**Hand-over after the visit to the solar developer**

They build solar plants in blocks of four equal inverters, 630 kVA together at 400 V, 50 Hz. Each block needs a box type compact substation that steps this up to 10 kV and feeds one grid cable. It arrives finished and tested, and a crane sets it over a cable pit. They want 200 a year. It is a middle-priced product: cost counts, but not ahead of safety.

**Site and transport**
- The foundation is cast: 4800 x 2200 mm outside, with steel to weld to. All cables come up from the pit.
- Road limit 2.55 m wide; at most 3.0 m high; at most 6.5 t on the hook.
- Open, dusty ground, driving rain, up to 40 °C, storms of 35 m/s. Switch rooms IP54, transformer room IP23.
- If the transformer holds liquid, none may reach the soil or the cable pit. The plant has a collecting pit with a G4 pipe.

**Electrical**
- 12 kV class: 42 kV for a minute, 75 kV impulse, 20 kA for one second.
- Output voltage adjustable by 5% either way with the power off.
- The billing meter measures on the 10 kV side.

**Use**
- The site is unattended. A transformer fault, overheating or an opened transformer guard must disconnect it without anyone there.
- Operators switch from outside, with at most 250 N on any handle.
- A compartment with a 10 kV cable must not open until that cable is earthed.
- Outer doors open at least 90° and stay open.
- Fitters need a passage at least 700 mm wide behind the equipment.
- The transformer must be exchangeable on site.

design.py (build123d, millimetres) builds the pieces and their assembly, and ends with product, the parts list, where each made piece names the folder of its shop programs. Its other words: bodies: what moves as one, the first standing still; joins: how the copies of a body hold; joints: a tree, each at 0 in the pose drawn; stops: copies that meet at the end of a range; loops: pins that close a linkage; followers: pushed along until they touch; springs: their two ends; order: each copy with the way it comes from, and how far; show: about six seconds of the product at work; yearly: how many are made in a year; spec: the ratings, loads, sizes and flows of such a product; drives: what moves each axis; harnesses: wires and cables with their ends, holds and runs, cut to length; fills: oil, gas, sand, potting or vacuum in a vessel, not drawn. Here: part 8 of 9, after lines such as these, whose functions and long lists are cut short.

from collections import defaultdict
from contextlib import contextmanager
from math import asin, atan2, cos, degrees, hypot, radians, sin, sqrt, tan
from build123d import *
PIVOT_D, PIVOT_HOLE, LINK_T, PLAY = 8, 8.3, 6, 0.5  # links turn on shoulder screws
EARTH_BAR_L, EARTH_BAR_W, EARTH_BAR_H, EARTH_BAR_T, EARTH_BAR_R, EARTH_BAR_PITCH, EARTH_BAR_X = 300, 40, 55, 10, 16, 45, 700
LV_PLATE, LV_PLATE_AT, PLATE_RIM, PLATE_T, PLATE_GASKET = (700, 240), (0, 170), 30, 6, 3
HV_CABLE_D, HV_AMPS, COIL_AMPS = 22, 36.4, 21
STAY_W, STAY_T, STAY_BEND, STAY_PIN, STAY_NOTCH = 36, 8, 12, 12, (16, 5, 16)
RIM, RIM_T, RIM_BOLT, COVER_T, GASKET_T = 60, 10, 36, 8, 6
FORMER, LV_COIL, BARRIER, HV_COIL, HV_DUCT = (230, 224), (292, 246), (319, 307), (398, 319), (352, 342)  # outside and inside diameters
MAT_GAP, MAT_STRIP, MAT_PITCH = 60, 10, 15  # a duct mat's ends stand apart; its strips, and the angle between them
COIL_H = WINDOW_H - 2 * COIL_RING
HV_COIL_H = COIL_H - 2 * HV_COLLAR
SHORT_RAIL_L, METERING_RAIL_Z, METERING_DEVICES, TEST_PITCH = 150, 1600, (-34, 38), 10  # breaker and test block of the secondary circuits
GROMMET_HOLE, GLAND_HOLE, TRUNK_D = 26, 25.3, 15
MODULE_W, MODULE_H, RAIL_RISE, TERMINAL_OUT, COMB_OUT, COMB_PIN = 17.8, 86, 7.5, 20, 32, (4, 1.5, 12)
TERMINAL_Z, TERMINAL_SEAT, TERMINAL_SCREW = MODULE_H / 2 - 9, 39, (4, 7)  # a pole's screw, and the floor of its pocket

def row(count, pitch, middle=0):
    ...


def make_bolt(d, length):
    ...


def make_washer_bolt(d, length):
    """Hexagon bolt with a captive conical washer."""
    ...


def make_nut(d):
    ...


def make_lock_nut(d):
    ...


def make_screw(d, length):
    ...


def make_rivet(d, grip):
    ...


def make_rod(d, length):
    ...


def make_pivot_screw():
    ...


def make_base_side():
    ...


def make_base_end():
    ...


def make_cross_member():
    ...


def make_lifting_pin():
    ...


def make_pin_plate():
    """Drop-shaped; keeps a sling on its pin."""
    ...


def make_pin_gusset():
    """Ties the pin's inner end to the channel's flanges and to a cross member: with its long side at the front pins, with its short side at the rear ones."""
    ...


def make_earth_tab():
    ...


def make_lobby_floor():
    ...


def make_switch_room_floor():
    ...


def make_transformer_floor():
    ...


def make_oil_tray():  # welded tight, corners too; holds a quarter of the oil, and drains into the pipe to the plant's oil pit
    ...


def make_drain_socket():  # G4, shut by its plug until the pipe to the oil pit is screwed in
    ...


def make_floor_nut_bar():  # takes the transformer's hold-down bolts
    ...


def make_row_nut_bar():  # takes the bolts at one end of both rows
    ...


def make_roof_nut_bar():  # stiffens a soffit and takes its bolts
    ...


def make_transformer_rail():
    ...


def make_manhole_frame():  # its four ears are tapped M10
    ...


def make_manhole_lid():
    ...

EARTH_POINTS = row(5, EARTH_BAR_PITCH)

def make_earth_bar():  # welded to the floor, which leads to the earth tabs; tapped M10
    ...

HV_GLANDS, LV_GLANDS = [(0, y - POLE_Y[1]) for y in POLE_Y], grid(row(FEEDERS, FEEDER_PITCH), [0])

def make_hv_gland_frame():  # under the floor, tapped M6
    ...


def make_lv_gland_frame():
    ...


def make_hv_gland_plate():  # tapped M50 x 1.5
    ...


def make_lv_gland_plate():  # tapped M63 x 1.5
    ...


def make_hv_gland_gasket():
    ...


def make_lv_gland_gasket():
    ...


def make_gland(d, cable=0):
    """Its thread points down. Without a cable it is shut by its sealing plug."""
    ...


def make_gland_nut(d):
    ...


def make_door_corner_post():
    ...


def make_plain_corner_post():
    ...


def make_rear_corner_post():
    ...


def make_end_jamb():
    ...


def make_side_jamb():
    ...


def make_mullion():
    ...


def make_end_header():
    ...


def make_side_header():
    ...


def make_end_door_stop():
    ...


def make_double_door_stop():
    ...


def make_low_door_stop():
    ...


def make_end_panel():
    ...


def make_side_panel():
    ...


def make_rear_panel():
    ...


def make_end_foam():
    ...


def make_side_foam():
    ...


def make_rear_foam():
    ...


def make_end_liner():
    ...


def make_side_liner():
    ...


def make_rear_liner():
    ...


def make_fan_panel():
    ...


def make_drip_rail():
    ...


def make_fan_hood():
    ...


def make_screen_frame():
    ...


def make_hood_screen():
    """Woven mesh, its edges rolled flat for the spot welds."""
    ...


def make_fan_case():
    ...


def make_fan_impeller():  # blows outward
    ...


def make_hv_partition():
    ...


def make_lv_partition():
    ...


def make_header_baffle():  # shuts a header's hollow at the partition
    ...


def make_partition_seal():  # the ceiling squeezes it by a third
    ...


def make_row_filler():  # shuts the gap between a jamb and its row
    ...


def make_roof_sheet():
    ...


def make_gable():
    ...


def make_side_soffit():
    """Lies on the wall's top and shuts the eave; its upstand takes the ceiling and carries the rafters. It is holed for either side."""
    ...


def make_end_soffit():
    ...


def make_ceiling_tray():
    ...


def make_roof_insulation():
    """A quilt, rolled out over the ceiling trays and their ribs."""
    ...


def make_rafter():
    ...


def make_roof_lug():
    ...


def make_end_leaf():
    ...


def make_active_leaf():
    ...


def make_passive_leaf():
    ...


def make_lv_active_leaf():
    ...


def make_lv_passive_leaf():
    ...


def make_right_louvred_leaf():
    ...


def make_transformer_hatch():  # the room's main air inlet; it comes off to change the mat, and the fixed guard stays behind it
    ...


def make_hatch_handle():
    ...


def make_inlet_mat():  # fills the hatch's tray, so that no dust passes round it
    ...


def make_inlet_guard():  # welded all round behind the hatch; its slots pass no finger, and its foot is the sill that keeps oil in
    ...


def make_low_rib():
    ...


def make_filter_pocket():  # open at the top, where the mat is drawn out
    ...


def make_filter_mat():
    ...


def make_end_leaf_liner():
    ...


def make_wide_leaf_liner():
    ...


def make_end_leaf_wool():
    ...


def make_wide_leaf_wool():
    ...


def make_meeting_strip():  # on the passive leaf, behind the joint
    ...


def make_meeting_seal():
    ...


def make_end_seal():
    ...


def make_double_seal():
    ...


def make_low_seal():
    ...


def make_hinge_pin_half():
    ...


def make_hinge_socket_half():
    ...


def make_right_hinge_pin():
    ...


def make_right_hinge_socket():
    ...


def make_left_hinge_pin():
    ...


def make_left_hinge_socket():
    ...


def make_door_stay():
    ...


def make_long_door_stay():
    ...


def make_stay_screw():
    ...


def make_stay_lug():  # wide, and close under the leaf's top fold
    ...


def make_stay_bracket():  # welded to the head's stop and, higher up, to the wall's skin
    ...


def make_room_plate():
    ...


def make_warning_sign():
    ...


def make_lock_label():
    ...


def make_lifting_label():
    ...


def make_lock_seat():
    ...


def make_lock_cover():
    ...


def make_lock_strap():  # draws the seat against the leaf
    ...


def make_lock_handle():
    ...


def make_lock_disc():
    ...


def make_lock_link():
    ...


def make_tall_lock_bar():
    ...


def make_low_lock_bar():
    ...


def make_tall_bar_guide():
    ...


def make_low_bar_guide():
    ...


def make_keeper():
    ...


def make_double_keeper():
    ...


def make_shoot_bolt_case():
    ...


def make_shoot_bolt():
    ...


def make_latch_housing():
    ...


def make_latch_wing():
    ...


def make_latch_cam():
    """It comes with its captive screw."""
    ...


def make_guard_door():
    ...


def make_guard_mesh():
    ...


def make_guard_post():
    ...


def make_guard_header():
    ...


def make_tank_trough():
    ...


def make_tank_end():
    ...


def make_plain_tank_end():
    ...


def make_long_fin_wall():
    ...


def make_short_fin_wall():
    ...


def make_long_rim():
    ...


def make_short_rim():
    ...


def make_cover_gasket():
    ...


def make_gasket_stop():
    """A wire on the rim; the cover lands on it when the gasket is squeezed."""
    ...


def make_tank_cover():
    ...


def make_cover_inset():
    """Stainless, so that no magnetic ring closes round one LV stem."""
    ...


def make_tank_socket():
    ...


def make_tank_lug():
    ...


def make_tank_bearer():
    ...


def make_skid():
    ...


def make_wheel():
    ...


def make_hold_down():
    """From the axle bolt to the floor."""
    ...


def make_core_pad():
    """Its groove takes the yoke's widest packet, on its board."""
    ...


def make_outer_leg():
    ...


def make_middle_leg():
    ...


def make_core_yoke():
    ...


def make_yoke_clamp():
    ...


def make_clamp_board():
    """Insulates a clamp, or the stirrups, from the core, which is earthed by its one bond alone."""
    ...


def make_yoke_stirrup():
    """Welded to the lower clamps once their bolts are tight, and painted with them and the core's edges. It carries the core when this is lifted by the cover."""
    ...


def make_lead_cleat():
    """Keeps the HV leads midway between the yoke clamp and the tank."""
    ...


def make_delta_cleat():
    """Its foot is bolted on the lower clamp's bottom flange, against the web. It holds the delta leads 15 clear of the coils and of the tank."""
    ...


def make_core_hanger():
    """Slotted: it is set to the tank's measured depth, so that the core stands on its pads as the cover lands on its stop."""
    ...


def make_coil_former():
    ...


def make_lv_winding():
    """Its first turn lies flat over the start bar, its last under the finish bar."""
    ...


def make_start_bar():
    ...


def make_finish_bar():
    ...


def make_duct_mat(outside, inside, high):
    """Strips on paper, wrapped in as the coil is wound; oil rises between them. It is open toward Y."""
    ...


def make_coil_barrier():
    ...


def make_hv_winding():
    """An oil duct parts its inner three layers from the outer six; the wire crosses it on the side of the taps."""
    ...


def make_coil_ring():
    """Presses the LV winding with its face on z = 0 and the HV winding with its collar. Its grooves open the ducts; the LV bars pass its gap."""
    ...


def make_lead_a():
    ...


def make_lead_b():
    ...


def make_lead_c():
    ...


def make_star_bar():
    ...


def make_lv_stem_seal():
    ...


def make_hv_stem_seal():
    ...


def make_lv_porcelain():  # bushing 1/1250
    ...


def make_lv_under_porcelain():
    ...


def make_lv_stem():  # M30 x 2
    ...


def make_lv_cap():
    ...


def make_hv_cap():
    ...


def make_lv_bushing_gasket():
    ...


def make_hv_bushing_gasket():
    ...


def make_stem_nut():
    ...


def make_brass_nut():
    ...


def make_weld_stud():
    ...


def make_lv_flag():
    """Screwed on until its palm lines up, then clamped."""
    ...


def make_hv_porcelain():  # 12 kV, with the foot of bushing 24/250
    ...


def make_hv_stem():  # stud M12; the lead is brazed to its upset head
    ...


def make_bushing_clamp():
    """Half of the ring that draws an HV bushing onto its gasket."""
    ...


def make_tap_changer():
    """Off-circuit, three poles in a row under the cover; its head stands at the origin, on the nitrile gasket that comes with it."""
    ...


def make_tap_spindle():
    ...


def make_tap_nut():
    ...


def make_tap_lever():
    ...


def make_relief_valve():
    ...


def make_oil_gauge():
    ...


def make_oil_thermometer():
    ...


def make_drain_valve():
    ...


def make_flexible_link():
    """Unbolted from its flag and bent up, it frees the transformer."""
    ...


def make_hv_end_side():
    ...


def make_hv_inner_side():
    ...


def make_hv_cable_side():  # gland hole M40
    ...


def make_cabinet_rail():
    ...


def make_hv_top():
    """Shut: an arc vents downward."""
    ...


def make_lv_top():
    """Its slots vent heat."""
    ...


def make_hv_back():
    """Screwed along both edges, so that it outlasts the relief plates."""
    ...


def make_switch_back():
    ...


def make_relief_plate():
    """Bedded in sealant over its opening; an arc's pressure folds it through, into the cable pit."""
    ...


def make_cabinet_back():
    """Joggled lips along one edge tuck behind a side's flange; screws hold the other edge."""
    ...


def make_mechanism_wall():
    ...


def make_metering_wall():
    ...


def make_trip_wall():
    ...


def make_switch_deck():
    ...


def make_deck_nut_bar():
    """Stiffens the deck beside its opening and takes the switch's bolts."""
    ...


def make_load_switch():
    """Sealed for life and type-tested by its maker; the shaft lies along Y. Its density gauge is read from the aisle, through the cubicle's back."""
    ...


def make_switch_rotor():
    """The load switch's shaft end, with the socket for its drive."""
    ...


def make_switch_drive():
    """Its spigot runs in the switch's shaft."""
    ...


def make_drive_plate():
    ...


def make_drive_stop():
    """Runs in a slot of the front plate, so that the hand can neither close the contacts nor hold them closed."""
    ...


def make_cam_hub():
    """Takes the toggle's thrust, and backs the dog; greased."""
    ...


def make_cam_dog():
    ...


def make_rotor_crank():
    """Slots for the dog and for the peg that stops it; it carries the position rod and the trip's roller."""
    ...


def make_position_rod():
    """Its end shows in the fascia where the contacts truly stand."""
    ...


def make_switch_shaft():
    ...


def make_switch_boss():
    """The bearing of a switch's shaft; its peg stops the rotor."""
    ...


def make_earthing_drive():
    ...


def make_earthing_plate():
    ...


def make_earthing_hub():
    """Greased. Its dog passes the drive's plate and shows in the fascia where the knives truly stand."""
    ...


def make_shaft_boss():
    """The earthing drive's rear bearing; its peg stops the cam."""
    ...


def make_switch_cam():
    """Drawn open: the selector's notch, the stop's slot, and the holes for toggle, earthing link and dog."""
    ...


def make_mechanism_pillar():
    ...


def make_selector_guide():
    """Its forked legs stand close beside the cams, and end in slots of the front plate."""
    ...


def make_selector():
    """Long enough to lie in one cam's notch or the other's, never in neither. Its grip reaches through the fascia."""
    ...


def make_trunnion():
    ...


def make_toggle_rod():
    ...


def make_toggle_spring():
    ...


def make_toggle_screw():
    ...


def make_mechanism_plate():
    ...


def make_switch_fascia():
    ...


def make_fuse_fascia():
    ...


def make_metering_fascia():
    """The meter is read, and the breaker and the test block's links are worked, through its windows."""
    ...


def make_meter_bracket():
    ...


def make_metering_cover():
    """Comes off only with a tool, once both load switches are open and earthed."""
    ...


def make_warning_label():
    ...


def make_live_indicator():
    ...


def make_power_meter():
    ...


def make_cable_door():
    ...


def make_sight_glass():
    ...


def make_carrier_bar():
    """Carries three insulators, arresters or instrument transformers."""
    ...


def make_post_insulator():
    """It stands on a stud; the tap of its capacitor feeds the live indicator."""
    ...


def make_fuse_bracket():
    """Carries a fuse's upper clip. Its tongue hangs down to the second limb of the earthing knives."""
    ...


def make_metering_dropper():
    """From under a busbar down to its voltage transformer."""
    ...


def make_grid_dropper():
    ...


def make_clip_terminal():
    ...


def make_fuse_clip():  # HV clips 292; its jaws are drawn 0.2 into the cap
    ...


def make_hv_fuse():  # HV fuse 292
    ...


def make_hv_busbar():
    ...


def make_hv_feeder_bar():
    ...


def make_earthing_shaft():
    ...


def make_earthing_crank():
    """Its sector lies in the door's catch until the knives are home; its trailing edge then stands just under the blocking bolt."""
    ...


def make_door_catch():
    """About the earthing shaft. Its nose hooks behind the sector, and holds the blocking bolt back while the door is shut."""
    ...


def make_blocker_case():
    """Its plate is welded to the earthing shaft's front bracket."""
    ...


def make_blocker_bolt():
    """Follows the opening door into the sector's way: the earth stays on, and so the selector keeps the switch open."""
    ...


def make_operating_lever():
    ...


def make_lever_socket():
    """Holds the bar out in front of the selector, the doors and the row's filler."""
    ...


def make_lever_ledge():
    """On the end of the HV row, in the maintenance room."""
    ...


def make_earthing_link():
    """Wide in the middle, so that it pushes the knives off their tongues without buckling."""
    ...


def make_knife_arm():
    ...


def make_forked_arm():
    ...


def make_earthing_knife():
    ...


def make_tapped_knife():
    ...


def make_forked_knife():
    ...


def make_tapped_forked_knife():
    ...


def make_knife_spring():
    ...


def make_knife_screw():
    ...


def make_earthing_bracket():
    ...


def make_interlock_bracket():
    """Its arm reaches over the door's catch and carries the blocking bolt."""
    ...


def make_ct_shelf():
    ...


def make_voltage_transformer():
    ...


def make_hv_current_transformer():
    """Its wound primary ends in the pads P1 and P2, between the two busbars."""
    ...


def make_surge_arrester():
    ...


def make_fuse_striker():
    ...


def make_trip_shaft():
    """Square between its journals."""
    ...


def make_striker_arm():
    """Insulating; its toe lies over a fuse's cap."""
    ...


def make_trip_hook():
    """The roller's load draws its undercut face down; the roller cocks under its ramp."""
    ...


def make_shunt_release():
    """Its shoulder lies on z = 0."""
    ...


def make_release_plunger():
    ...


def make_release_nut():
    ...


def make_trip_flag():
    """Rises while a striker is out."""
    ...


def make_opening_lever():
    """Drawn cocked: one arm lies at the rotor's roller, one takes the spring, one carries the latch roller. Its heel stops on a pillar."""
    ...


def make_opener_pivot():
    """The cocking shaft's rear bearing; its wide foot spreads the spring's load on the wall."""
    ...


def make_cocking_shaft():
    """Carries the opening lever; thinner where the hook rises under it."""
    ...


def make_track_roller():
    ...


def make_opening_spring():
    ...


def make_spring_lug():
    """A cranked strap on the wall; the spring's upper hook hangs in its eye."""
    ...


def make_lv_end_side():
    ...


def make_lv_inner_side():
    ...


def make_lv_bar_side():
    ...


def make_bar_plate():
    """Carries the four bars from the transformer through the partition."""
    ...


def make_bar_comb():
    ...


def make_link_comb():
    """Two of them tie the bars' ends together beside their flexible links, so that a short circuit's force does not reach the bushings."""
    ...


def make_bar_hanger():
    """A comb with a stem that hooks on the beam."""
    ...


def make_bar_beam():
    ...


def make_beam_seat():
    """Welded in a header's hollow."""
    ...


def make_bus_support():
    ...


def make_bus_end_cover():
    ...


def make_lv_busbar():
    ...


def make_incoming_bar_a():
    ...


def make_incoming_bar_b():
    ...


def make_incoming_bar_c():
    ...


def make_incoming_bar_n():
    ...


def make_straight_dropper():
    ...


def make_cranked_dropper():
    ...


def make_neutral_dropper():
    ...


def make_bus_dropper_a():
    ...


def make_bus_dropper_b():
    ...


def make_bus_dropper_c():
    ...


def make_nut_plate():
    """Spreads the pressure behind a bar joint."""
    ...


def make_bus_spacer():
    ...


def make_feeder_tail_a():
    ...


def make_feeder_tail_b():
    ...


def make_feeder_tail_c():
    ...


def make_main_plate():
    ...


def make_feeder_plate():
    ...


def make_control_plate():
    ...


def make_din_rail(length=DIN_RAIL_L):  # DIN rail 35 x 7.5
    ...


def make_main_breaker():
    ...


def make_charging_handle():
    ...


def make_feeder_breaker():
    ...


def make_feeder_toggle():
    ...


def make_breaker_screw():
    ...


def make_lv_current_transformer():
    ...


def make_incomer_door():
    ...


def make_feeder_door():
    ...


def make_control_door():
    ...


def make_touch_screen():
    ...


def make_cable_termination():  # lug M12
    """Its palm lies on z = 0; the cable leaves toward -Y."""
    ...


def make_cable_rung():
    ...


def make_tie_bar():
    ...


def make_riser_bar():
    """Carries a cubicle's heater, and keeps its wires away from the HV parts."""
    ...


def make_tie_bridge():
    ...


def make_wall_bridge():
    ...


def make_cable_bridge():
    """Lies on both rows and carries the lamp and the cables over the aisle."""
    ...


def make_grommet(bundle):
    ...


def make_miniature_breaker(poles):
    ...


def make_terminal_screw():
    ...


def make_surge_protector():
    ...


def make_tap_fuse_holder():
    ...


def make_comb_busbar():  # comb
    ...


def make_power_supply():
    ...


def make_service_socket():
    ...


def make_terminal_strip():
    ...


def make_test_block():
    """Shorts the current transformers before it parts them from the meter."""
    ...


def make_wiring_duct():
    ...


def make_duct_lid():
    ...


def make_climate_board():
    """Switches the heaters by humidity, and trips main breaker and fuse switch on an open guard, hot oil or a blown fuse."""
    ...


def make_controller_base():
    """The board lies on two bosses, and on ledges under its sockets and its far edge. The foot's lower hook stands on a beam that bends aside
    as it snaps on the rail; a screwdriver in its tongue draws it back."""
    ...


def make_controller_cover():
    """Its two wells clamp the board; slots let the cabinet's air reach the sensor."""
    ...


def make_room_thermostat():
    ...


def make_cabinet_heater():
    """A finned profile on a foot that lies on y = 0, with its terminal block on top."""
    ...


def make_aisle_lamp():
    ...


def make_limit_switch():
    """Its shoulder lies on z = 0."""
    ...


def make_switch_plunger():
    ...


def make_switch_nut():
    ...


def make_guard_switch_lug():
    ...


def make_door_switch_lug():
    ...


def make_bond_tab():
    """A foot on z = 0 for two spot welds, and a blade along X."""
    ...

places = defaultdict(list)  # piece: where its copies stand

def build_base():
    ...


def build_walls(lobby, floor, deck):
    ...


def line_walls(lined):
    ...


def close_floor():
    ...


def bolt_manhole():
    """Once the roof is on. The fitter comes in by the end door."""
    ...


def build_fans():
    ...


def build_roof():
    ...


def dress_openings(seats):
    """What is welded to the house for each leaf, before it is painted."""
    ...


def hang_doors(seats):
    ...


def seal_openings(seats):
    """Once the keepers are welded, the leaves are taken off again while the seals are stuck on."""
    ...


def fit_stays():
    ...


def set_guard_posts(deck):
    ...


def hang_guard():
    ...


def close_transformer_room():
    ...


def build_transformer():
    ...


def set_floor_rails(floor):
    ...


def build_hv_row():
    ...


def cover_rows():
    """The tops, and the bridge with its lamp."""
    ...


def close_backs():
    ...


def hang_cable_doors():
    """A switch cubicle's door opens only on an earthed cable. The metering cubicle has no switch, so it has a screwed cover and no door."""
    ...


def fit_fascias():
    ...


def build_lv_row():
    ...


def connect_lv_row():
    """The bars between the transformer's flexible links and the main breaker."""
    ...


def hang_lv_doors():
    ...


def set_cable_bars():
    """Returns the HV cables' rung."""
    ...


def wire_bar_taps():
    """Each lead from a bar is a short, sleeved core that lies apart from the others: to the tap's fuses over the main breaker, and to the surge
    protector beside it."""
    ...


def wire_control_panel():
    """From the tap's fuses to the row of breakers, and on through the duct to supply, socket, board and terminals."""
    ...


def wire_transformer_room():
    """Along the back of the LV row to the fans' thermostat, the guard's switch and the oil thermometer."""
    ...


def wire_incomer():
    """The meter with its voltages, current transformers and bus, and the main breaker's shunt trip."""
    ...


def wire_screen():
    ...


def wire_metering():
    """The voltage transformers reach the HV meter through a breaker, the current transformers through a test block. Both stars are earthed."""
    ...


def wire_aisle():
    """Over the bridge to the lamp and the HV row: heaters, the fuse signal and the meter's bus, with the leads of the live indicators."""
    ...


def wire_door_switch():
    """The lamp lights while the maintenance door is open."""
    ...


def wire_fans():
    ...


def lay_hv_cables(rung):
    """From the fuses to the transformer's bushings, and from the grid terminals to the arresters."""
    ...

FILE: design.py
def build_station():
    lobby, floor, deck = build_base()
    seats, lined = build_walls(lobby, floor, deck)
    dress_openings(seats)
    set_guard_posts(deck)
    set_floor_rails(floor)
    rung = set_cable_bars()
    line_walls(lined)
    close_floor()
    build_hv_row()
    build_lv_row()
    build_transformer()
    connect_lv_row()
    lay_hv_cables(rung)
    wire_metering()
    hang_cable_doors()
    hang_lv_doors()
    wire_bar_taps()
    wire_control_panel()
    wire_transformer_room()
    wire_incomer()
    wire_screen()
    cover_rows()
    wire_aisle()
    fit_fascias()
    close_backs()
    hang_guard()
    hang_doors(seats)
    seal_openings(seats)
    fit_stays()
    close_transformer_room()
    build_roof()
    bolt_manhole()
    build_fans()
    wire_fans()
    wire_door_switch()


def copies(piece, shape):
    return [place * shape for place in places[piece]]


build_station()

if __name__ == "__main__":
    assembly = Compound(children=[
        *copies("Pivot screw", make_pivot_screw()),  # Pivot screw
        *copies("Base side", make_base_side()),  # Base side
        *copies("Base end", make_base_end()),  # Base end
        *copies("Cross member", make_cross_member()),  # Cross member
        *copies("Lifting pin", make_lifting_pin()),  # Lifting pin
        *copies("Pin plate", make_pin_plate()),  # Pin plate
        *copies("Pin gusset", make_pin_gusset()),  # Pin gusset
        *copies("Earth tab", make_earth_tab()),  # Earth tab
        *copies("Lobby floor", make_lobby_floor()),  # Lobby floor
        *copies("Floor nut bar", make_floor_nut_bar()),  # Floor nut bar
        *copies("HV gland frame", make_hv_gland_frame()),  # HV gland frame
        *copies("LV gland frame", make_lv_gland_frame()),  # LV gland frame
        *copies("Row nut bar", make_row_nut_bar()),  # Row nut bar
        *copies("Switch room floor", make_switch_room_floor()),  # Switch room floor
        *copies("Transformer floor", make_transformer_floor()),  # Transformer floor
        *copies("Oil tray", make_oil_tray()),  # Oil tray
        *copies("Drain socket", make_drain_socket()),  # Drain socket
        *copies("Transformer rail", make_transformer_rail()),  # Transformer rail
        *copies("Manhole frame", make_manhole_frame()),  # Manhole frame
        *copies("Manhole lid", make_manhole_lid()),  # Manhole lid
        *copies("Earth bar", make_earth_bar()),  # Earth bar
        *copies("HV gland plate", make_hv_gland_plate()),  # HV gland plate
        *copies("LV gland plate", make_lv_gland_plate()),  # LV gland plate
        *copies("HV gland gasket", make_hv_gland_gasket()),  # HV gland gasket
        *copies("LV gland gasket", make_lv_gland_gasket()),  # LV gland gasket
        *copies("Door corner post", make_door_corner_post()),  # Door corner post
        *copies("Plain corner post", make_plain_corner_post()),  # Plain corner post
        *copies("Rear corner post", make_rear_corner_post()),  # Rear corner post
        *copies("End jamb", make_end_jamb()),  # End jamb
        *copies("Side jamb", make_side_jamb()),  # Side jamb
        *copies("Mullion", make_mullion()),  # Mullion
        *copies("End header", make_end_header()),  # End header
        *copies("Side header", make_side_header()),  # Side header
        *copies("Header baffle", make_header_baffle()),  # Header baffle
        *copies("End door stop", make_end_door_stop()),  # End door stop
        *copies("Double door stop", make_double_door_stop()),  # Double door stop
        *copies("Low door stop", make_low_door_stop()),  # Low door stop
        *copies("End panel", make_end_panel()),  # End panel
        *copies("Side panel", make_side_panel()),  # Side panel
        *copies("Rear panel", make_rear_panel()),  # Rear panel
        *copies("End foam", make_end_foam()),  # End foam
        *copies("Side foam", make_side_foam()),  # Side foam
        *copies("Rear foam", make_rear_foam()),  # Rear foam
        *copies("End liner", make_end_liner()),  # End liner
        *copies("Side liner", make_side_liner()),  # Side liner
        *copies("Rear liner", make_rear_liner()),  # Rear liner
        *copies("Fan panel", make_fan_panel()),  # Fan panel
        *copies("Drip rail", make_drip_rail()),  # Drip rail
        *copies("Fan hood", make_fan_hood()),  # Fan hood
        *copies("Screen frame", make_screen_frame()),  # Screen frame
        *copies("Hood screen", make_hood_screen()),  # Hood screen
        *copies("Fan case", make_fan_case()),  # Fan case
        *copies("Fan impeller", make_fan_impeller()),  # Fan impeller
        *copies("HV partition", make_hv_partition()),  # HV partition
        *copies("LV partition", make_lv_partition()),  # LV partition
        *copies("Row filler", make_row_filler()),  # Row filler
        *copies("Partition seal", make_partition_seal()),  # Partition seal
        *copies("Roof sheet", make_roof_sheet()),  # Roof sheet
        *copies("Gable", make_gable()),  # Gable
        *copies("Side soffit", make_side_soffit()),  # Side soffit
        *copies("End soffit", make_end_soffit()),  # End soffit
        *copies("Roof nut bar", make_roof_nut_bar()),  # Roof nut bar
        *copies("Ceiling tray", make_ceiling_tray()),  # Ceiling tray
        *copies("Roof insulation", make_roof_insulation()),  # Roof insulation
        *copies("Rafter", make_rafter()),  # Rafter
        *copies("Roof lug", make_roof_lug()),  # Roof lug
        *copies("End leaf", make_end_leaf()),  # End leaf
        *copies("Active leaf", make_active_leaf()),  # Active leaf
        *copies("LV active leaf", make_lv_active_leaf()),  # LV active leaf
        *copies("Passive leaf", make_passive_leaf()),  # Passive leaf
        *copies("LV passive leaf", make_lv_passive_leaf()),  # LV passive leaf
        *copies("Right louvred leaf", make_right_louvred_leaf()),  # Right louvred leaf
        *copies("Transformer hatch", make_transformer_hatch()),  # Transformer hatch
        *copies("Hatch handle", make_hatch_handle()),  # Hatch handle
        *copies("Inlet mat", make_inlet_mat()),  # Inlet mat
        *copies("Inlet guard", make_inlet_guard()),  # Inlet guard
        *copies("Low rib", make_low_rib()),  # Low rib
        *copies("Filter pocket", make_filter_pocket()),  # Filter pocket
        *copies("Filter mat", make_filter_mat()),  # Filter mat
        *copies("End leaf liner", make_end_leaf_liner()),  # End leaf liner
        *copies("Wide leaf liner", make_wide_leaf_liner()),  # Wide leaf liner
        *copies("End leaf wool", make_end_leaf_wool()),  # End leaf wool
        *copies("Wide leaf wool", make_wide_leaf_wool()),  # Wide leaf wool
        *copies("Meeting strip", make_meeting_strip()),  # Meeting strip
        *copies("Meeting seal", make_meeting_seal()),  # Meeting seal
        *copies("End seal", make_end_seal()),  # End seal
        *copies("Double seal", make_double_seal()),  # Double seal
        *copies("Low seal", make_low_seal()),  # Low seal
        *copies("Hinge pin half", make_hinge_pin_half()),  # Hinge pin half
        *copies("Hinge socket half", make_hinge_socket_half()),  # Hinge socket half
        *copies("Right hinge pin", make_right_hinge_pin()),  # Right hinge pin
        *copies("Right hinge socket", make_right_hinge_socket()),  # Right hinge socket
        *copies("Left hinge pin", make_left_hinge_pin()),  # Left hinge pin
        *copies("Left hinge socket", make_left_hinge_socket()),  # Left hinge socket
        *copies("Door stay", make_door_stay()),  # Door stay
        *copies("Long door stay", make_long_door_stay()),  # Long door stay
        *copies("Stay screw", make_stay_screw()),  # Stay screw
        *copies("Stay lug", make_stay_lug()),  # Stay lug
        *copies("Stay bracket", make_stay_bracket()),  # Stay bracket
        *copies("Room plate", make_room_plate()),  # Room plate
        *copies("Brass room plate", make_room_plate()),  # Brass room plate
        *copies("Warning sign", make_warning_sign()),  # Warning sign
        *copies("Lock label", make_lock_label()),  # Lock label
        *copies("Lifting label", make_lifting_label()),  # Lifting label
        *copies("Lock seat", make_lock_seat()),  # Lock seat
        *copies("Lock cover", make_lock_cover()),  # Lock cover
        *copies("Lock handle", make_lock_handle()),  # Lock handle
        *copies("Lock strap", make_lock_strap()),  # Lock strap
        *copies("Lock disc", make_lock_disc()),  # Lock disc
        *copies("Lock link", make_lock_link()),  # Lock link
        *copies("Tall lock bar", make_tall_lock_bar()),  # Tall lock bar
        *copies("Low lock bar", make_low_lock_bar()),  # Low lock bar
        *copies("Tall bar guide", make_tall_bar_guide()),  # Tall bar guide
        *copies("Low bar guide", make_low_bar_guide()),  # Low bar guide
        *copies("Keeper", make_keeper()),  # Keeper
        *copies("Double keeper", make_double_keeper()),  # Double keeper
        *copies("Shoot bolt case", make_shoot_bolt_case()),  # Shoot bolt case
        *copies("Shoot bolt", make_shoot_bolt()),  # Shoot bolt
        *copies("Latch housing", make_latch_housing()),  # Latch housing
        *copies("Latch wing", make_latch_wing()),  # Latch wing
        *copies("Latch cam", make_latch_cam()),  # Latch cam
        *copies("Guard door", make_guard_door()),  # Guard door
        *copies("Guard mesh", make_guard_mesh()),  # Guard mesh
        *copies("Guard post", make_guard_post()),  # Guard post
        *copies("Guard header", make_guard_header()),  # Guard header
        *copies("Tank trough", make_tank_trough()),  # Tank trough
        *copies("Tank end", make_tank_end()),  # Tank end
        *copies("Plain tank end", make_plain_tank_end()),  # Plain tank end
        *copies("Long fin wall", make_long_fin_wall()),  # Long fin wall
        *copies("Short fin wall", make_short_fin_wall()),  # Short fin wall
        *copies("Long rim", make_long_rim()),  # Long rim
        *copies("Short rim", make_short_rim()),  # Short rim
        *copies("Cover gasket", make_cover_gasket()),  # Cover gasket
        *copies("Gasket stop", make_gasket_stop()),  # Gasket stop
        *copies("Tank cover", make_tank_cover()),  # Tank cover
        *copies("Cover inset", make_cover_inset()),  # Cover inset
        *copies("Tank socket", make_tank_socket()),  # Tank socket
        *copies("Tank lug", make_tank_lug()),  # Tank lug
        *copies("Tank bearer", make_tank_bearer()),  # Tank bearer
        *copies("Skid", make_skid()),  # Skid
        *copies("Wheel", make_wheel()),  # Wheel
        *copies("Hold down", make_hold_down()),  # Hold down
        *copies("Core pad", make_core_pad()),  # Core pad
        *copies("Outer leg", make_outer_leg()),  # Outer leg
        *copies("Middle leg", make_middle_leg()),  # Middle leg
        *copies("Core yoke", make_core_yoke()),  # Core yoke
        *copies("Yoke clamp", make_yoke_clamp()),  # Yoke clamp
        *copies("Yoke stirrup", make_yoke_stirrup()),  # Yoke stirrup
        *copies("Clamp board", make_clamp_board()),  # Clamp board
        *copies("Lead cleat", make_lead_cleat()),  # Lead cleat
        *copies("Delta cleat", make_delta_cleat()),  # Delta cleat
        *copies("Core hanger", make_core_hanger()),  # Core hanger
        *copies("Coil former", make_coil_former()),  # Coil former
        *copies("Inner duct mat", make_duct_mat(LV_COIL[1], FORMER[0], COIL_H)),  # Inner duct mat
        *copies("LV winding", make_lv_winding()),  # LV winding
        *copies("Start bar", make_start_bar()),  # Start bar
        *copies("Finish bar", make_finish_bar()),  # Finish bar
        *copies("Duct mat", make_duct_mat(BARRIER[1], LV_COIL[0], COIL_H)),  # Duct mat
        *copies("Coil barrier", make_coil_barrier()),  # Coil barrier
        *copies("HV winding", make_hv_winding()),  # HV winding
        *copies("HV duct mat", make_duct_mat(*HV_DUCT, HV_COIL_H)),  # HV duct mat
        *copies("Coil ring", make_coil_ring()),  # Coil ring
        *copies("Lead a", make_lead_a()),  # Lead a
        *copies("Lead b", make_lead_b()),  # Lead b
        *copies("Lead c", make_lead_c()),  # Lead c
        *copies("Star bar", make_star_bar()),  # Star bar
        *copies("LV porcelain", make_lv_porcelain()),  # LV porcelain
        *copies("LV under porcelain", make_lv_under_porcelain()),  # LV under porcelain
        *copies("LV stem", make_lv_stem()),  # LV stem
        *copies("LV cap", make_lv_cap()),  # LV cap
        *copies("LV stem seal", make_lv_stem_seal()),  # LV stem seal
        *copies("HV stem seal", make_hv_stem_seal()),  # HV stem seal
        *copies("LV bushing gasket", make_lv_bushing_gasket()),  # LV bushing gasket
        *copies("Stem nut", make_stem_nut()),  # Stem nut
        *copies("LV flag", make_lv_flag()),  # LV flag
        *copies("HV porcelain", make_hv_porcelain()),  # HV porcelain
        *copies("HV stem", make_hv_stem()),  # HV stem
        *copies("HV cap", make_hv_cap()),  # HV cap
        *copies("HV bushing gasket", make_hv_bushing_gasket()),  # HV bushing gasket
        *copies("Brass nut", make_brass_nut()),  # Brass nut
        *copies("Bushing clamp", make_bushing_clamp()),  # Bushing clamp
        *copies("Weld stud", make_weld_stud()),  # Weld stud
        *copies("Tap changer", make_tap_changer()),  # Tap changer
        *copies("Tap spindle", make_tap_spindle()),  # Tap spindle
        *copies("Tap nut", make_tap_nut()),  # Tap nut
        *copies("Tap lever", make_tap_lever()),  # Tap lever
        *copies("Relief valve", make_relief_valve()),  # Relief valve
        *copies("Oil gauge", make_oil_gauge()),  # Oil gauge
        *copies("Oil thermometer", make_oil_thermometer()),  # Oil thermometer
        *copies("Drain valve", make_drain_valve()),  # Drain valve
        *copies("Flexible link", make_flexible_link()),  # Flexible link
        *copies("HV end side", make_hv_end_side()),  # HV end side
        *copies("HV inner side", make_hv_inner_side()),  # HV inner side
        *copies("HV cable side", make_hv_cable_side()),  # HV cable side
        *copies("Cabinet rail", make_cabinet_rail()),  # Cabinet rail
        *copies("HV top", make_hv_top()),  # HV top
        *copies("LV top", make_lv_top()),  # LV top
        *copies("Cabinet back", make_cabinet_back()),  # Cabinet back
        *copies("HV back", make_hv_back()),  # HV back
        *copies("Switch back", make_switch_back()),  # Switch back
        *copies("Relief plate", make_relief_plate()),  # Relief plate
        *copies("Mechanism wall", make_mechanism_wall()),  # Mechanism wall
        *copies("Metering wall", make_metering_wall()),  # Metering wall
        *copies("Trip wall", make_trip_wall()),  # Trip wall
        *copies("Switch deck", make_switch_deck()),  # Switch deck
        *copies("Deck nut bar", make_deck_nut_bar()),  # Deck nut bar
        *copies("Load switch", make_load_switch()),  # Load switch
        *copies("Switch rotor", make_switch_rotor()),  # Switch rotor
        *copies("Switch shaft", make_switch_shaft()),  # Switch shaft
        *copies("Switch drive", make_switch_drive()),  # Switch drive
        *copies("Drive plate", make_drive_plate()),  # Drive plate
        *copies("Drive stop", make_drive_stop()),  # Drive stop
        *copies("Cam hub", make_cam_hub()),  # Cam hub
        *copies("Cam dog", make_cam_dog()),  # Cam dog
        *copies("Rotor crank", make_rotor_crank()),  # Rotor crank
        *copies("Position rod", make_position_rod()),  # Position rod
        *copies("Switch boss", make_switch_boss()),  # Switch boss
        *copies("Earthing drive", make_earthing_drive()),  # Earthing drive
        *copies("Earthing plate", make_earthing_plate()),  # Earthing plate
        *copies("Earthing hub", make_earthing_hub()),  # Earthing hub
        *copies("Shaft boss", make_shaft_boss()),  # Shaft boss
        *copies("Switch cam", make_switch_cam()),  # Switch cam
        *copies("Mechanism pillar", make_mechanism_pillar()),  # Mechanism pillar
        *copies("Selector", make_selector()),  # Selector
        *copies("Selector guide", make_selector_guide()),  # Selector guide
        *copies("Trunnion", make_trunnion()),  # Trunnion
        *copies("Toggle rod", make_toggle_rod()),  # Toggle rod
        *copies("Toggle spring", make_toggle_spring()),  # Toggle spring
        *copies("Toggle screw", make_toggle_screw()),  # Toggle screw
        *copies("Mechanism plate", make_mechanism_plate()),  # Mechanism plate
        *copies("Switch fascia", make_switch_fascia()),  # Switch fascia
        *copies("Fuse fascia", make_fuse_fascia()),  # Fuse fascia
        *copies("Metering fascia", make_metering_fascia()),  # Metering fascia
        *copies("Meter bracket", make_meter_bracket()),  # Meter bracket
        *copies("Metering cover", make_metering_cover()),  # Metering cover
        *copies("Warning label", make_warning_label()),  # Warning label
        *copies("Live indicator", make_live_indicator()),  # Live indicator
        *copies("Power meter", make_power_meter()),  # Power meter
        *copies("Cable door", make_cable_door()),  # Cable door
        *copies("Sight glass", make_sight_glass()),  # Sight glass
        *copies("Carrier bar", make_carrier_bar()),  # Carrier bar
        *copies("Post insulator", make_post_insulator()),  # Post insulator
        *copies("Fuse bracket", make_fuse_bracket()),  # Fuse bracket
        *copies("Grid dropper", make_grid_dropper()),  # Grid dropper
        *copies("Metering dropper", make_metering_dropper()),  # Metering dropper
        *copies("Clip terminal", make_clip_terminal()),  # Clip terminal
        *copies("Fuse clip", make_fuse_clip()),  # Fuse clip
        *copies("HV fuse", make_hv_fuse()),  # HV fuse
        *copies("Fuse striker", make_fuse_striker()),  # Fuse striker
        *copies("Trip shaft", make_trip_shaft()),  # Trip shaft
        *copies("Striker arm", make_striker_arm()),  # Striker arm
        *copies("Trip hook", make_trip_hook()),  # Trip hook
        *copies("Shunt release", make_shunt_release()),  # Shunt release
        *copies("Release plunger", make_release_plunger()),  # Release plunger
        *copies("Release nut", make_release_nut()),  # Release nut
        *copies("Trip flag", make_trip_flag()),  # Trip flag
        *copies("Opening lever", make_opening_lever()),  # Opening lever
        *copies("Opener pivot", make_opener_pivot()),  # Opener pivot
        *copies("Cocking shaft", make_cocking_shaft()),  # Cocking shaft
        *copies("Track roller", make_track_roller()),  # Track roller
        *copies("Opening spring", make_opening_spring()),  # Opening spring
        *copies("Spring lug", make_spring_lug()),  # Spring lug
        *copies("HV busbar", make_hv_busbar()),  # HV busbar
        *copies("HV feeder bar", make_hv_feeder_bar()),  # HV feeder bar
        *copies("Earthing shaft", make_earthing_shaft()),  # Earthing shaft
        *copies("Earthing crank", make_earthing_crank()),  # Earthing crank
        *copies("Door catch", make_door_catch()),  # Door catch
        *copies("Blocker case", make_blocker_case()),  # Blocker case
        *copies("Blocker bolt", make_blocker_bolt()),  # Blocker bolt
        *copies("Operating lever", make_operating_lever()),  # Operating lever
        *copies("Lever socket", make_lever_socket()),  # Lever socket
        *copies("Lever ledge", make_lever_ledge()),  # Lever ledge
        *copies("Earthing link", make_earthing_link()),  # Earthing link
        *copies("Knife arm", make_knife_arm()),  # Knife arm
        *copies("Forked arm", make_forked_arm()),  # Forked arm
        *copies("Earthing knife", make_earthing_knife()),  # Earthing knife
        *copies("Tapped knife", make_tapped_knife()),  # Tapped knife
        *copies("Forked knife", make_forked_knife()),  # Forked knife
        *copies("Tapped forked knife", make_tapped_forked_knife()),  # Tapped forked knife
        *copies("Knife spring", make_knife_spring()),  # Knife spring
        *copies("Knife screw", make_knife_screw()),  # Knife screw
        *copies("Earthing bracket", make_earthing_bracket()),  # Earthing bracket
        *copies("Interlock bracket", make_interlock_bracket()),  # Interlock bracket
        *copies("CT shelf", make_ct_shelf()),  # CT shelf
        *copies("Voltage transformer", make_voltage_transformer()),  # Voltage transformer
        *copies("HV current transformer", make_hv_current_transformer()),  # HV current transformer
        *copies("Surge arrester", make_surge_arrester()),  # Surge arrester
        *copies("LV end side", make_lv_end_side()),  # LV end side
        *copies("LV inner side", make_lv_inner_side()),  # LV inner side
        *copies("LV bar side", make_lv_bar_side()),  # LV bar side
        *copies("Bar plate", make_bar_plate()),  # Bar plate
        *copies("Bar comb", make_bar_comb()),  # Bar comb
        *copies("Link comb", make_link_comb()),  # Link comb
        *copies("Bar hanger", make_bar_hanger()),  # Bar hanger
        *copies("Bar beam", make_bar_beam()),  # Bar beam
        *copies("Beam seat", make_beam_seat()),  # Beam seat
        *copies("Bus support", make_bus_support()),  # Bus support
        *copies("Bus end cover", make_bus_end_cover()),  # Bus end cover
        *copies("LV busbar", make_lv_busbar()),  # LV busbar
        *copies("Incoming bar a", make_incoming_bar_a()),  # Incoming bar a
        *copies("Incoming bar b", make_incoming_bar_b()),  # Incoming bar b
        *copies("Incoming bar c", make_incoming_bar_c()),  # Incoming bar c
        *copies("Incoming bar n", make_incoming_bar_n()),  # Incoming bar n
        *copies("Straight dropper", make_straight_dropper()),  # Straight dropper
        *copies("Cranked dropper", make_cranked_dropper()),  # Cranked dropper
        *copies("Neutral dropper", make_neutral_dropper()),  # Neutral dropper
        *copies("Bus dropper a", make_bus_dropper_a()),  # Bus dropper a
        *copies("Bus dropper b", make_bus_dropper_b()),  # Bus dropper b
        *copies("Bus dropper c", make_bus_dropper_c()),  # Bus dropper c
        *copies("Nut plate", make_nut_plate()),  # Nut plate
        *copies("Bus spacer", make_bus_spacer()),  # Bus spacer
        *copies("Feeder tail a", make_feeder_tail_a()),  # Feeder tail a
        *copies("Feeder tail b", make_feeder_tail_b()),  # Feeder tail b
        *copies("Feeder tail c", make_feeder_tail_c()),  # Feeder tail c
        *copies("Main plate", make_main_plate()),  # Main plate
        *copies("Feeder plate", make_feeder_plate()),  # Feeder plate
        *copies("Control plate", make_control_plate()),  # Control plate
        *copies("Incomer door", make_incomer_door()),  # Incomer door
        *copies("Feeder door", make_feeder_door()),  # Feeder door
        *copies("Control door", make_control_door()),  # Control door
        *copies("DIN rail", make_din_rail()),  # DIN rail
        *copies("Short rail", make_din_rail(SHORT_RAIL_L)),  # Short rail
        *copies("Main breaker", make_main_breaker()),  # Main breaker
        *copies("Charging handle", make_charging_handle()),  # Charging handle
        *copies("Feeder breaker", make_feeder_breaker()),  # Feeder breaker
        *copies("Breaker screw", make_breaker_screw()),  # Breaker screw
        *copies("Feeder toggle", make_feeder_toggle()),  # Feeder toggle
        *copies("LV current transformer", make_lv_current_transformer()),  # LV current transformer
        *copies("Touch screen", make_touch_screen()),  # Touch screen
        *copies("Cable termination", make_cable_termination()),  # Cable termination
        *copies("Grommet 9", make_grommet(9)),  # Grommet 9
        *copies("Grommet 13", make_grommet(13)),  # Grommet 13
        *copies("Grommet 15", make_grommet(15)),  # Grommet 15
        *copies("Grommet 17", make_grommet(17)),  # Grommet 17
        *copies("Miniature breaker", make_miniature_breaker(2)),  # Miniature breaker
        *copies("Tap breaker", make_miniature_breaker(4)),  # Tap breaker
        *copies("Meter breaker", make_miniature_breaker(4)),  # Meter breaker
        *copies("Residual breaker", make_miniature_breaker(2)),  # Residual breaker
        *copies("Surge protector", make_surge_protector()),  # Surge protector
        *copies("Tap fuse holder", make_tap_fuse_holder()),  # Tap fuse holder
        *copies("Comb busbar", make_comb_busbar()),  # Comb busbar
        *copies("Terminal screw", make_terminal_screw()),  # Terminal screw
        *copies("Terminal strip", make_terminal_strip()),  # Terminal strip
        *copies("Test block", make_test_block()),  # Test block
        *copies("Power supply", make_power_supply()),  # Power supply
        *copies("Service socket", make_service_socket()),  # Service socket
        *copies("Wiring duct", make_wiring_duct()),  # Wiring duct
        *copies("Duct lid", make_duct_lid()),  # Duct lid
        *copies("Climate board", make_climate_board()),  # Climate board
        *copies("Controller base", make_controller_base()),  # Controller base
        *copies("Controller cover", make_controller_cover()),  # Controller cover
        *copies("Case screw", make_screw(2.9, 13)),  # Case screw
        *copies("Cabinet heater", make_cabinet_heater()),  # Cabinet heater
        *copies("Aisle lamp", make_aisle_lamp()),  # Aisle lamp
        *copies("Cable bridge", make_cable_bridge()),  # Cable bridge
        *copies("Riser bar", make_riser_bar()),  # Riser bar
        *copies("Tie bridge", make_tie_bridge()),  # Tie bridge
        *copies("Wall bridge", make_wall_bridge()),  # Wall bridge
        *copies("Limit switch", make_limit_switch()),  # Limit switch
        *copies("Switch plunger", make_switch_plunger()),  # Switch plunger
        *copies("Switch nut", make_switch_nut()),  # Switch nut
        *copies("Guard switch lug", make_guard_switch_lug()),  # Guard switch lug
        *copies("Door switch lug", make_door_switch_lug()),  # Door switch lug
        *copies("Bond tab", make_bond_tab()),  # Bond tab
        *copies("Room thermostat", make_room_thermostat()),  # Room thermostat
        *copies("Tie bar", make_tie_bar()),  # Tie bar
        *copies("Cable rung", make_cable_rung()),  # Cable rung
        *copies("Bolt M16x260", make_bolt(16, 260)),  # Bolt M16x260
        *copies("Bolt M20x140", make_bolt(20, 140)),  # Bolt M20x140

        *copies("Gland M25", make_gland(25, TRUNK_D)),  # Gland M25
        *copies("Gland M40", make_gland(40, HV_CABLE_D)),  # Gland M40
        *copies("Gland M50", make_gland(50)),  # Gland M50
        *copies("Gland M63", make_gland(63)),  # Gland M63
        *copies("Gland nut M25", make_gland_nut(25)),  # Gland nut M25
        *copies("Gland nut M40", make_gland_nut(40)),  # Gland nut M40
        *copies("Nut M10", make_nut(10)),  # Nut M10
        *copies("Nut M12", make_nut(12)),  # Nut M12
        *copies("Lock nut M6", make_lock_nut(6)),  # Lock nut M6
        *copies("Lock nut M16", make_lock_nut(16)),  # Lock nut M16
        *copies("Lock nut M20", make_lock_nut(20)),  # Lock nut M20
        *copies("Rivet 4x3", make_rivet(4, 3)),  # Rivet 4x3
        *copies("Rivet 8x14", make_rivet(8, 14)),  # Rivet 8x14
        *copies("Rod M16x520", make_rod(16, 520)),  # Rod M16x520
        *copies("Screw M4x8", make_screw(4, 8)),  # Screw M4x8
        *copies("Tapping screw", make_screw(4.8, 13)),  # Tapping screw
        *copies("Washer bolt M6x12", make_washer_bolt(6, 12)),  # Washer bolt M6x12
        *copies("Washer bolt M6x25", make_washer_bolt(6, 25)),  # Washer bolt M6x25
        *copies("Washer bolt M8x16", make_washer_bolt(8, 16)),  # Washer bolt M8x16
        *copies("Washer bolt M8x30", make_washer_bolt(8, 30)),  # Washer bolt M8x30
        *copies("Washer bolt M8x65", make_washer_bolt(8, 65)),  # Washer bolt M8x65
        *copies("Washer bolt M10x20", make_washer_bolt(10, 20)),  # Washer bolt M10x20
        *copies("Washer bolt M10x25", make_washer_bolt(10, 25)),  # Washer bolt M10x25
        *copies("Washer bolt M10x40", make_washer_bolt(10, 40)),  # Washer bolt M10x40
        *copies("Washer bolt M10x150", make_washer_bolt(10, 150)),  # Washer bolt M10x150
        *copies("Washer bolt M12x30", make_washer_bolt(12, 30)),  # Washer bolt M12x30
        *copies("Washer bolt M12x60", make_washer_bolt(12, 60)),  # Washer bolt M12x60
    ])

S235, DC01, GALVANISED, STAINLESS, COPPER = "mild steel S235", "steel DC01", "galvanised steel DX51D", "stainless steel 304", "copper ETP"
GREY, BLACK, CABINET_GREY, TANK_GREY, YELLOW = "#b2c0cc paint", "#161b22 paint", "#d3d5d0 paint", "#6f7f80 paint", "#e0b420 paint"
ZINC, FOAM, EPOXY, GLAZE, BOARD = "zinc steel", "#e2d296 plastic", "#9c3524 plastic", "#5e2f1c plastic", "#b98d4e plastic"
DIE_CAST = "zinc"
LOCK = "substation door lock with rain cover and padlock handle"
LATCH = "snap-in quarter-turn latch 22 with key-locking wing knob"
BLOCKER = "weld-on spring plunger, bolt 14, stroke 20, 30 N"
FAN = "axial plate fan 300 with external-rotor motor and guard, 230 V 90 W, 1400 rpm, 1800 m3/h"
TAP_CHANGER = "off-circuit tap changer 12 kV 63 A, three poles, five positions with detent, with cover gasket"
MAIN_BREAKER = "air circuit breaker, fixed, three poles, 400 V 1250 A 42 kA, with shunt trip 230 V"
FEEDER_BREAKER = "moulded-case circuit breaker, three poles, 400 V 250 A 36 kA"
LOAD_SWITCH = "gas-insulated load-break switch, three poles, 12 kV 630 A 20 kA, sealed epoxy housing with density gauge and bursting disc"
HV_FUSE = "HV fuse link 12 kV 63 A with striker 80 N, 292"
LIMIT_SWITCH = "plunger limit switch M12x1, changeover contact 230 V 6 A, IP65"
RELEASE = "tubular push solenoid 45 x 70 with return spring, 230 V 230 W at 5% duty, 100 N over 12 mm"
DOOR_SEAL = "closed-cell EPDM foam sealing strip 15 x 12"
PITCH = {6: 1, 8: 1.25, 10: 1.5, 12: 1.75, 16: 2}
CORE_STEEL = "grain-oriented electrical steel"
WOOL = "ceramic fibre board"


def made(material, finish=None, **more):
    return {"material": material, "finish": finish or material, **more}


def thread(d, pitch, start, end, male=True):
    """Between two points, or two heights on Z."""
    start, end = ([0, 0, at] if isinstance(at, (int, float)) else list(at) for at in (start, end))
    return {"male": male, "d": d, "pitch": pitch, "from": start, "to": end}


def bought(name, material, grams=None, threads=(), finish=None):
    return {"bought": name, **made(material, finish), **({"grams": grams} if grams else {}), **({"threads": threads} if threads else {})}


def washer_bolt(d, length):
    return bought(f"hexagon bolt M{d}x{length} 8.8 with captive conical washer", "bolt steel 23MnB4", None, [thread(d, PITCH[d], 0, -length)], ZINC)


def spindle_thread(spindle):
    return thread(6, 1, (0, spindle + LINK_T - 0.2, 0), (0, spindle - 8, 0), False)


def rim_threads(bolts):
    return [thread(10, 1.5, (x, RIM_BOLT, 0), (x, RIM_BOLT, -RIM_T), False) for x in bolts]


def duct_mat(outside, inside):
    return bought(f"oil duct mat, pressboard strips {MAT_STRIP} x {(outside - inside) / 2:g} on paper, cut to size", "pressboard", finish=BOARD)


def modular_breaker(name, poles, grams):
    mouth = -COMB_OUT - COMB_PIN[1] / 2
    cages = [thread(TERMINAL_SCREW[0], 0.7, (x, -TERMINAL_SEAT, TERMINAL_Z), (x, mouth, TERMINAL_Z), False) for x in row(poles, MODULE_W)]
    return bought(name, "PA6", grams, cages, "white plastic")


def grommet(bore):
    return bought(f"gripping grommet, bore {bore}, for hole {GROMMET_HOLE}, wall 2 to 4", "rubber EPDM", 6, finish="black rubber")


def gland(d):
    return bought(f"cable gland M{d}x1.5, IP68", "PA6", 2 * d, [thread(d, 1.5, 0, -15)], "black plastic")


def gland_nut(d):
    return bought(f"gland lock nut M{d}x1.5", "PA6", None, [thread(d, 1.5, 0, 6, False)], "black plastic")


pieces = {
    "Pivot screw": bought("low-head shoulder screw 8 x 7, M6 x 6, stainless, with locking patch", STAINLESS, 8, [thread(6, 1, 0, -6)]),
    "Base side": made(S235, BLACK),
    "Base end": made(S235, BLACK),
    "Cross member": made(S235, BLACK),
    "Lifting pin": made("structural steel S355", BLACK),
    "Pin plate": made(S235, BLACK),
    "Pin gusset": made(S235, BLACK),
    "Earth tab": made(STAINLESS),
    "Lobby floor": made(S235, BLACK),
    "Floor nut bar": made(S235, BLACK),
    "HV gland frame": made(S235, BLACK),
    "LV gland frame": made(S235, BLACK),
    "Row nut bar": made(S235, BLACK),
    "Switch room floor": made(S235, BLACK),
    "Transformer floor": made(S235, BLACK),
    "Oil tray": made(S235, BLACK),
    "Drain socket": bought("weld-on socket G4 x 15 with its screw plug", S235, finish=BLACK),
    "Transformer rail": made(S235, BLACK),
    "Manhole frame": made(S235, BLACK),
    "Manhole lid": made(S235, "dark grey paint"),
    "Earth bar": made(S235, YELLOW, threads=[thread(10, 1.5, (x, EARTH_BAR_H, 0), (x, EARTH_BAR_H - EARTH_BAR_T, 0), False) for x in EARTH_POINTS]),
    "HV gland plate": made("aluminium 5052-H32", threads=[thread(50, 1.5, (*at, PLATE_T), (*at, 0), False) for at in HV_GLANDS]),
    "LV gland plate": made("aluminium 5052-H32", threads=[thread(63, 1.5, (*at, PLATE_T), (*at, 0), False) for at in LV_GLANDS]),
    "HV gland gasket": made("rubber EPDM", "black rubber"),
    "LV gland gasket": made("rubber EPDM", "black rubber"),
    "Door corner post": made(DC01, GREY),
    "Plain corner post": made(DC01, GREY),
    "Rear corner post": made(DC01, GREY),
    "End jamb": made(DC01, GREY),
    "Side jamb": made(DC01, GREY),
    "Mullion": made(DC01, GREY),
    "End header": made(DC01, GREY),
    "Side header": made(DC01, GREY),
    "Header baffle": made(DC01, GREY),
    "End door stop": made(DC01, GREY),
    "Double door stop": made(DC01, GREY),
    "Low door stop": made(DC01, GREY),
    "End panel": made(DC01, GREY),
    "Side panel": made(DC01, GREY),
    "Rear panel": made(DC01, GREY),
    "End foam": bought("polyurethane foam board 38, cut to size", "foam", 2400, finish=FOAM),
    "Side foam": bought("polyurethane foam board 38, cut narrow", "foam", 1700, finish=FOAM),
    "Rear foam": bought("polyurethane foam board 38, cut wide", "foam", 3100, finish=FOAM),
    "End liner": made(GALVANISED, ZINC),
    "Side liner": made(GALVANISED, ZINC),
    "Rear liner": made(GALVANISED, ZINC),
    "Fan panel": made(DC01, GREY),
    "Drip rail": made(DC01, GREY),
    "Fan hood": made(DC01, GREY),
    "Screen frame": made(STAINLESS),
    "Hood screen": bought("woven stainless insect mesh, aperture 2, wire 0.5, cut to size", STAINLESS, 200),
    "Fan case": bought(FAN, S235, 2900, finish="black paint"),
    "Fan impeller": bought(FAN, S235, 1100, finish="black paint"),
    "HV partition": made(DC01, GREY),
    "LV partition": made(DC01, GREY),
    "Row filler": made(DC01, GREY),
    "Partition seal": bought("closed-cell EPDM foam sealing strip 15 x 6, cut to length", "foam", 30, finish="black rubber"),
    "Roof sheet": made(DC01, GREY),
    "Gable": made(DC01, GREY),
    "Side soffit": made(DC01, GREY),
    "End soffit": made(DC01, GREY),
    "Roof nut bar": made(S235, GREY),
    "Ceiling tray": made(DC01, GREY),
    "Roof insulation": bought("mineral wool quilt 50, cut to size", WOOL, 22000, finish=FOAM),
    "Rafter": made(DC01, GREY),
    "Roof lug": made(S235, GREY),
    "End leaf": made(DC01, GREY),
    "Active leaf": made(DC01, GREY),
    "LV active leaf": made(DC01, GREY),
    "Passive leaf": made(DC01, GREY),
    "LV passive leaf": made(DC01, GREY),
    "Right louvred leaf": made(DC01, GREY),
    "Transformer hatch": made(DC01, GREY),
    "Hatch handle": bought("weld-on bow handle 120 x 10 on two foot plates", S235, 180, finish=GREY),
    "Inlet mat": bought("washable filter foam 37, 10 pores an inch, cut to size", "foam", 1700, finish="dark grey plastic"),
    "Inlet guard": made(DC01, GREY),
    "Low rib": made(DC01, GREY),
    "Filter pocket": made(DC01, GREY),
    "Filter mat": bought("washable filter foam 15, class G2, cut to size", "foam", 130, finish="dark grey plastic"),
    "End leaf liner": made(DC01, GREY),
    "Wide leaf liner": made(DC01, GREY),
    "End leaf wool": bought("mineral wool slab 20, cut narrow", WOOL, 1100, finish=FOAM),
    "Wide leaf wool": bought("mineral wool slab 20, cut wide", WOOL, 1600, finish=FOAM),
    "Meeting strip": made(DC01, GREY),
    "Meeting seal": bought(f"{DOOR_SEAL}, cut to length", "foam", 60, finish="black rubber"),
    "End seal": bought(f"{DOOR_SEAL}, 6.3 m, joined to a frame", "foam", 170, finish="black rubber"),
    "Double seal": bought(f"{DOOR_SEAL}, 9.7 m, joined to a frame", "foam", 260, finish="black rubber"),
    "Low seal": bought(f"{DOOR_SEAL}, 5.5 m, joined to a frame", "foam", 150, finish="black rubber"),
    "Hinge pin half": bought("weld-on lift-off barrel hinge 17 x 110, half with pin", STAINLESS, 125),
    "Hinge socket half": bought("weld-on lift-off barrel hinge 17 x 110, half with socket", STAINLESS, 85),
    "Right hinge pin": bought("weld-on lift-off flag hinge 17 x 110, right hand, half with pin", STAINLESS, 150),
    "Right hinge socket": bought("weld-on lift-off flag hinge 17 x 110, right hand, half with socket", STAINLESS, 100),
    "Left hinge pin": bought("weld-on lift-off flag hinge 17 x 110, left hand, half with pin", STAINLESS, 150),
    "Left hinge socket": bought("weld-on lift-off flag hinge 17 x 110, left hand, half with socket", STAINLESS, 100),
    "Door stay": made(S235, ZINC),
    "Long door stay": made(S235, ZINC),
    "Stay screw": bought("low-head shoulder screw 12 x 9, M10 x 8, stainless, with locking patch", STAINLESS, 25, [thread(10, 1.5, 0, -STAY_T)]),
    "Stay lug": made(S235, GREY),
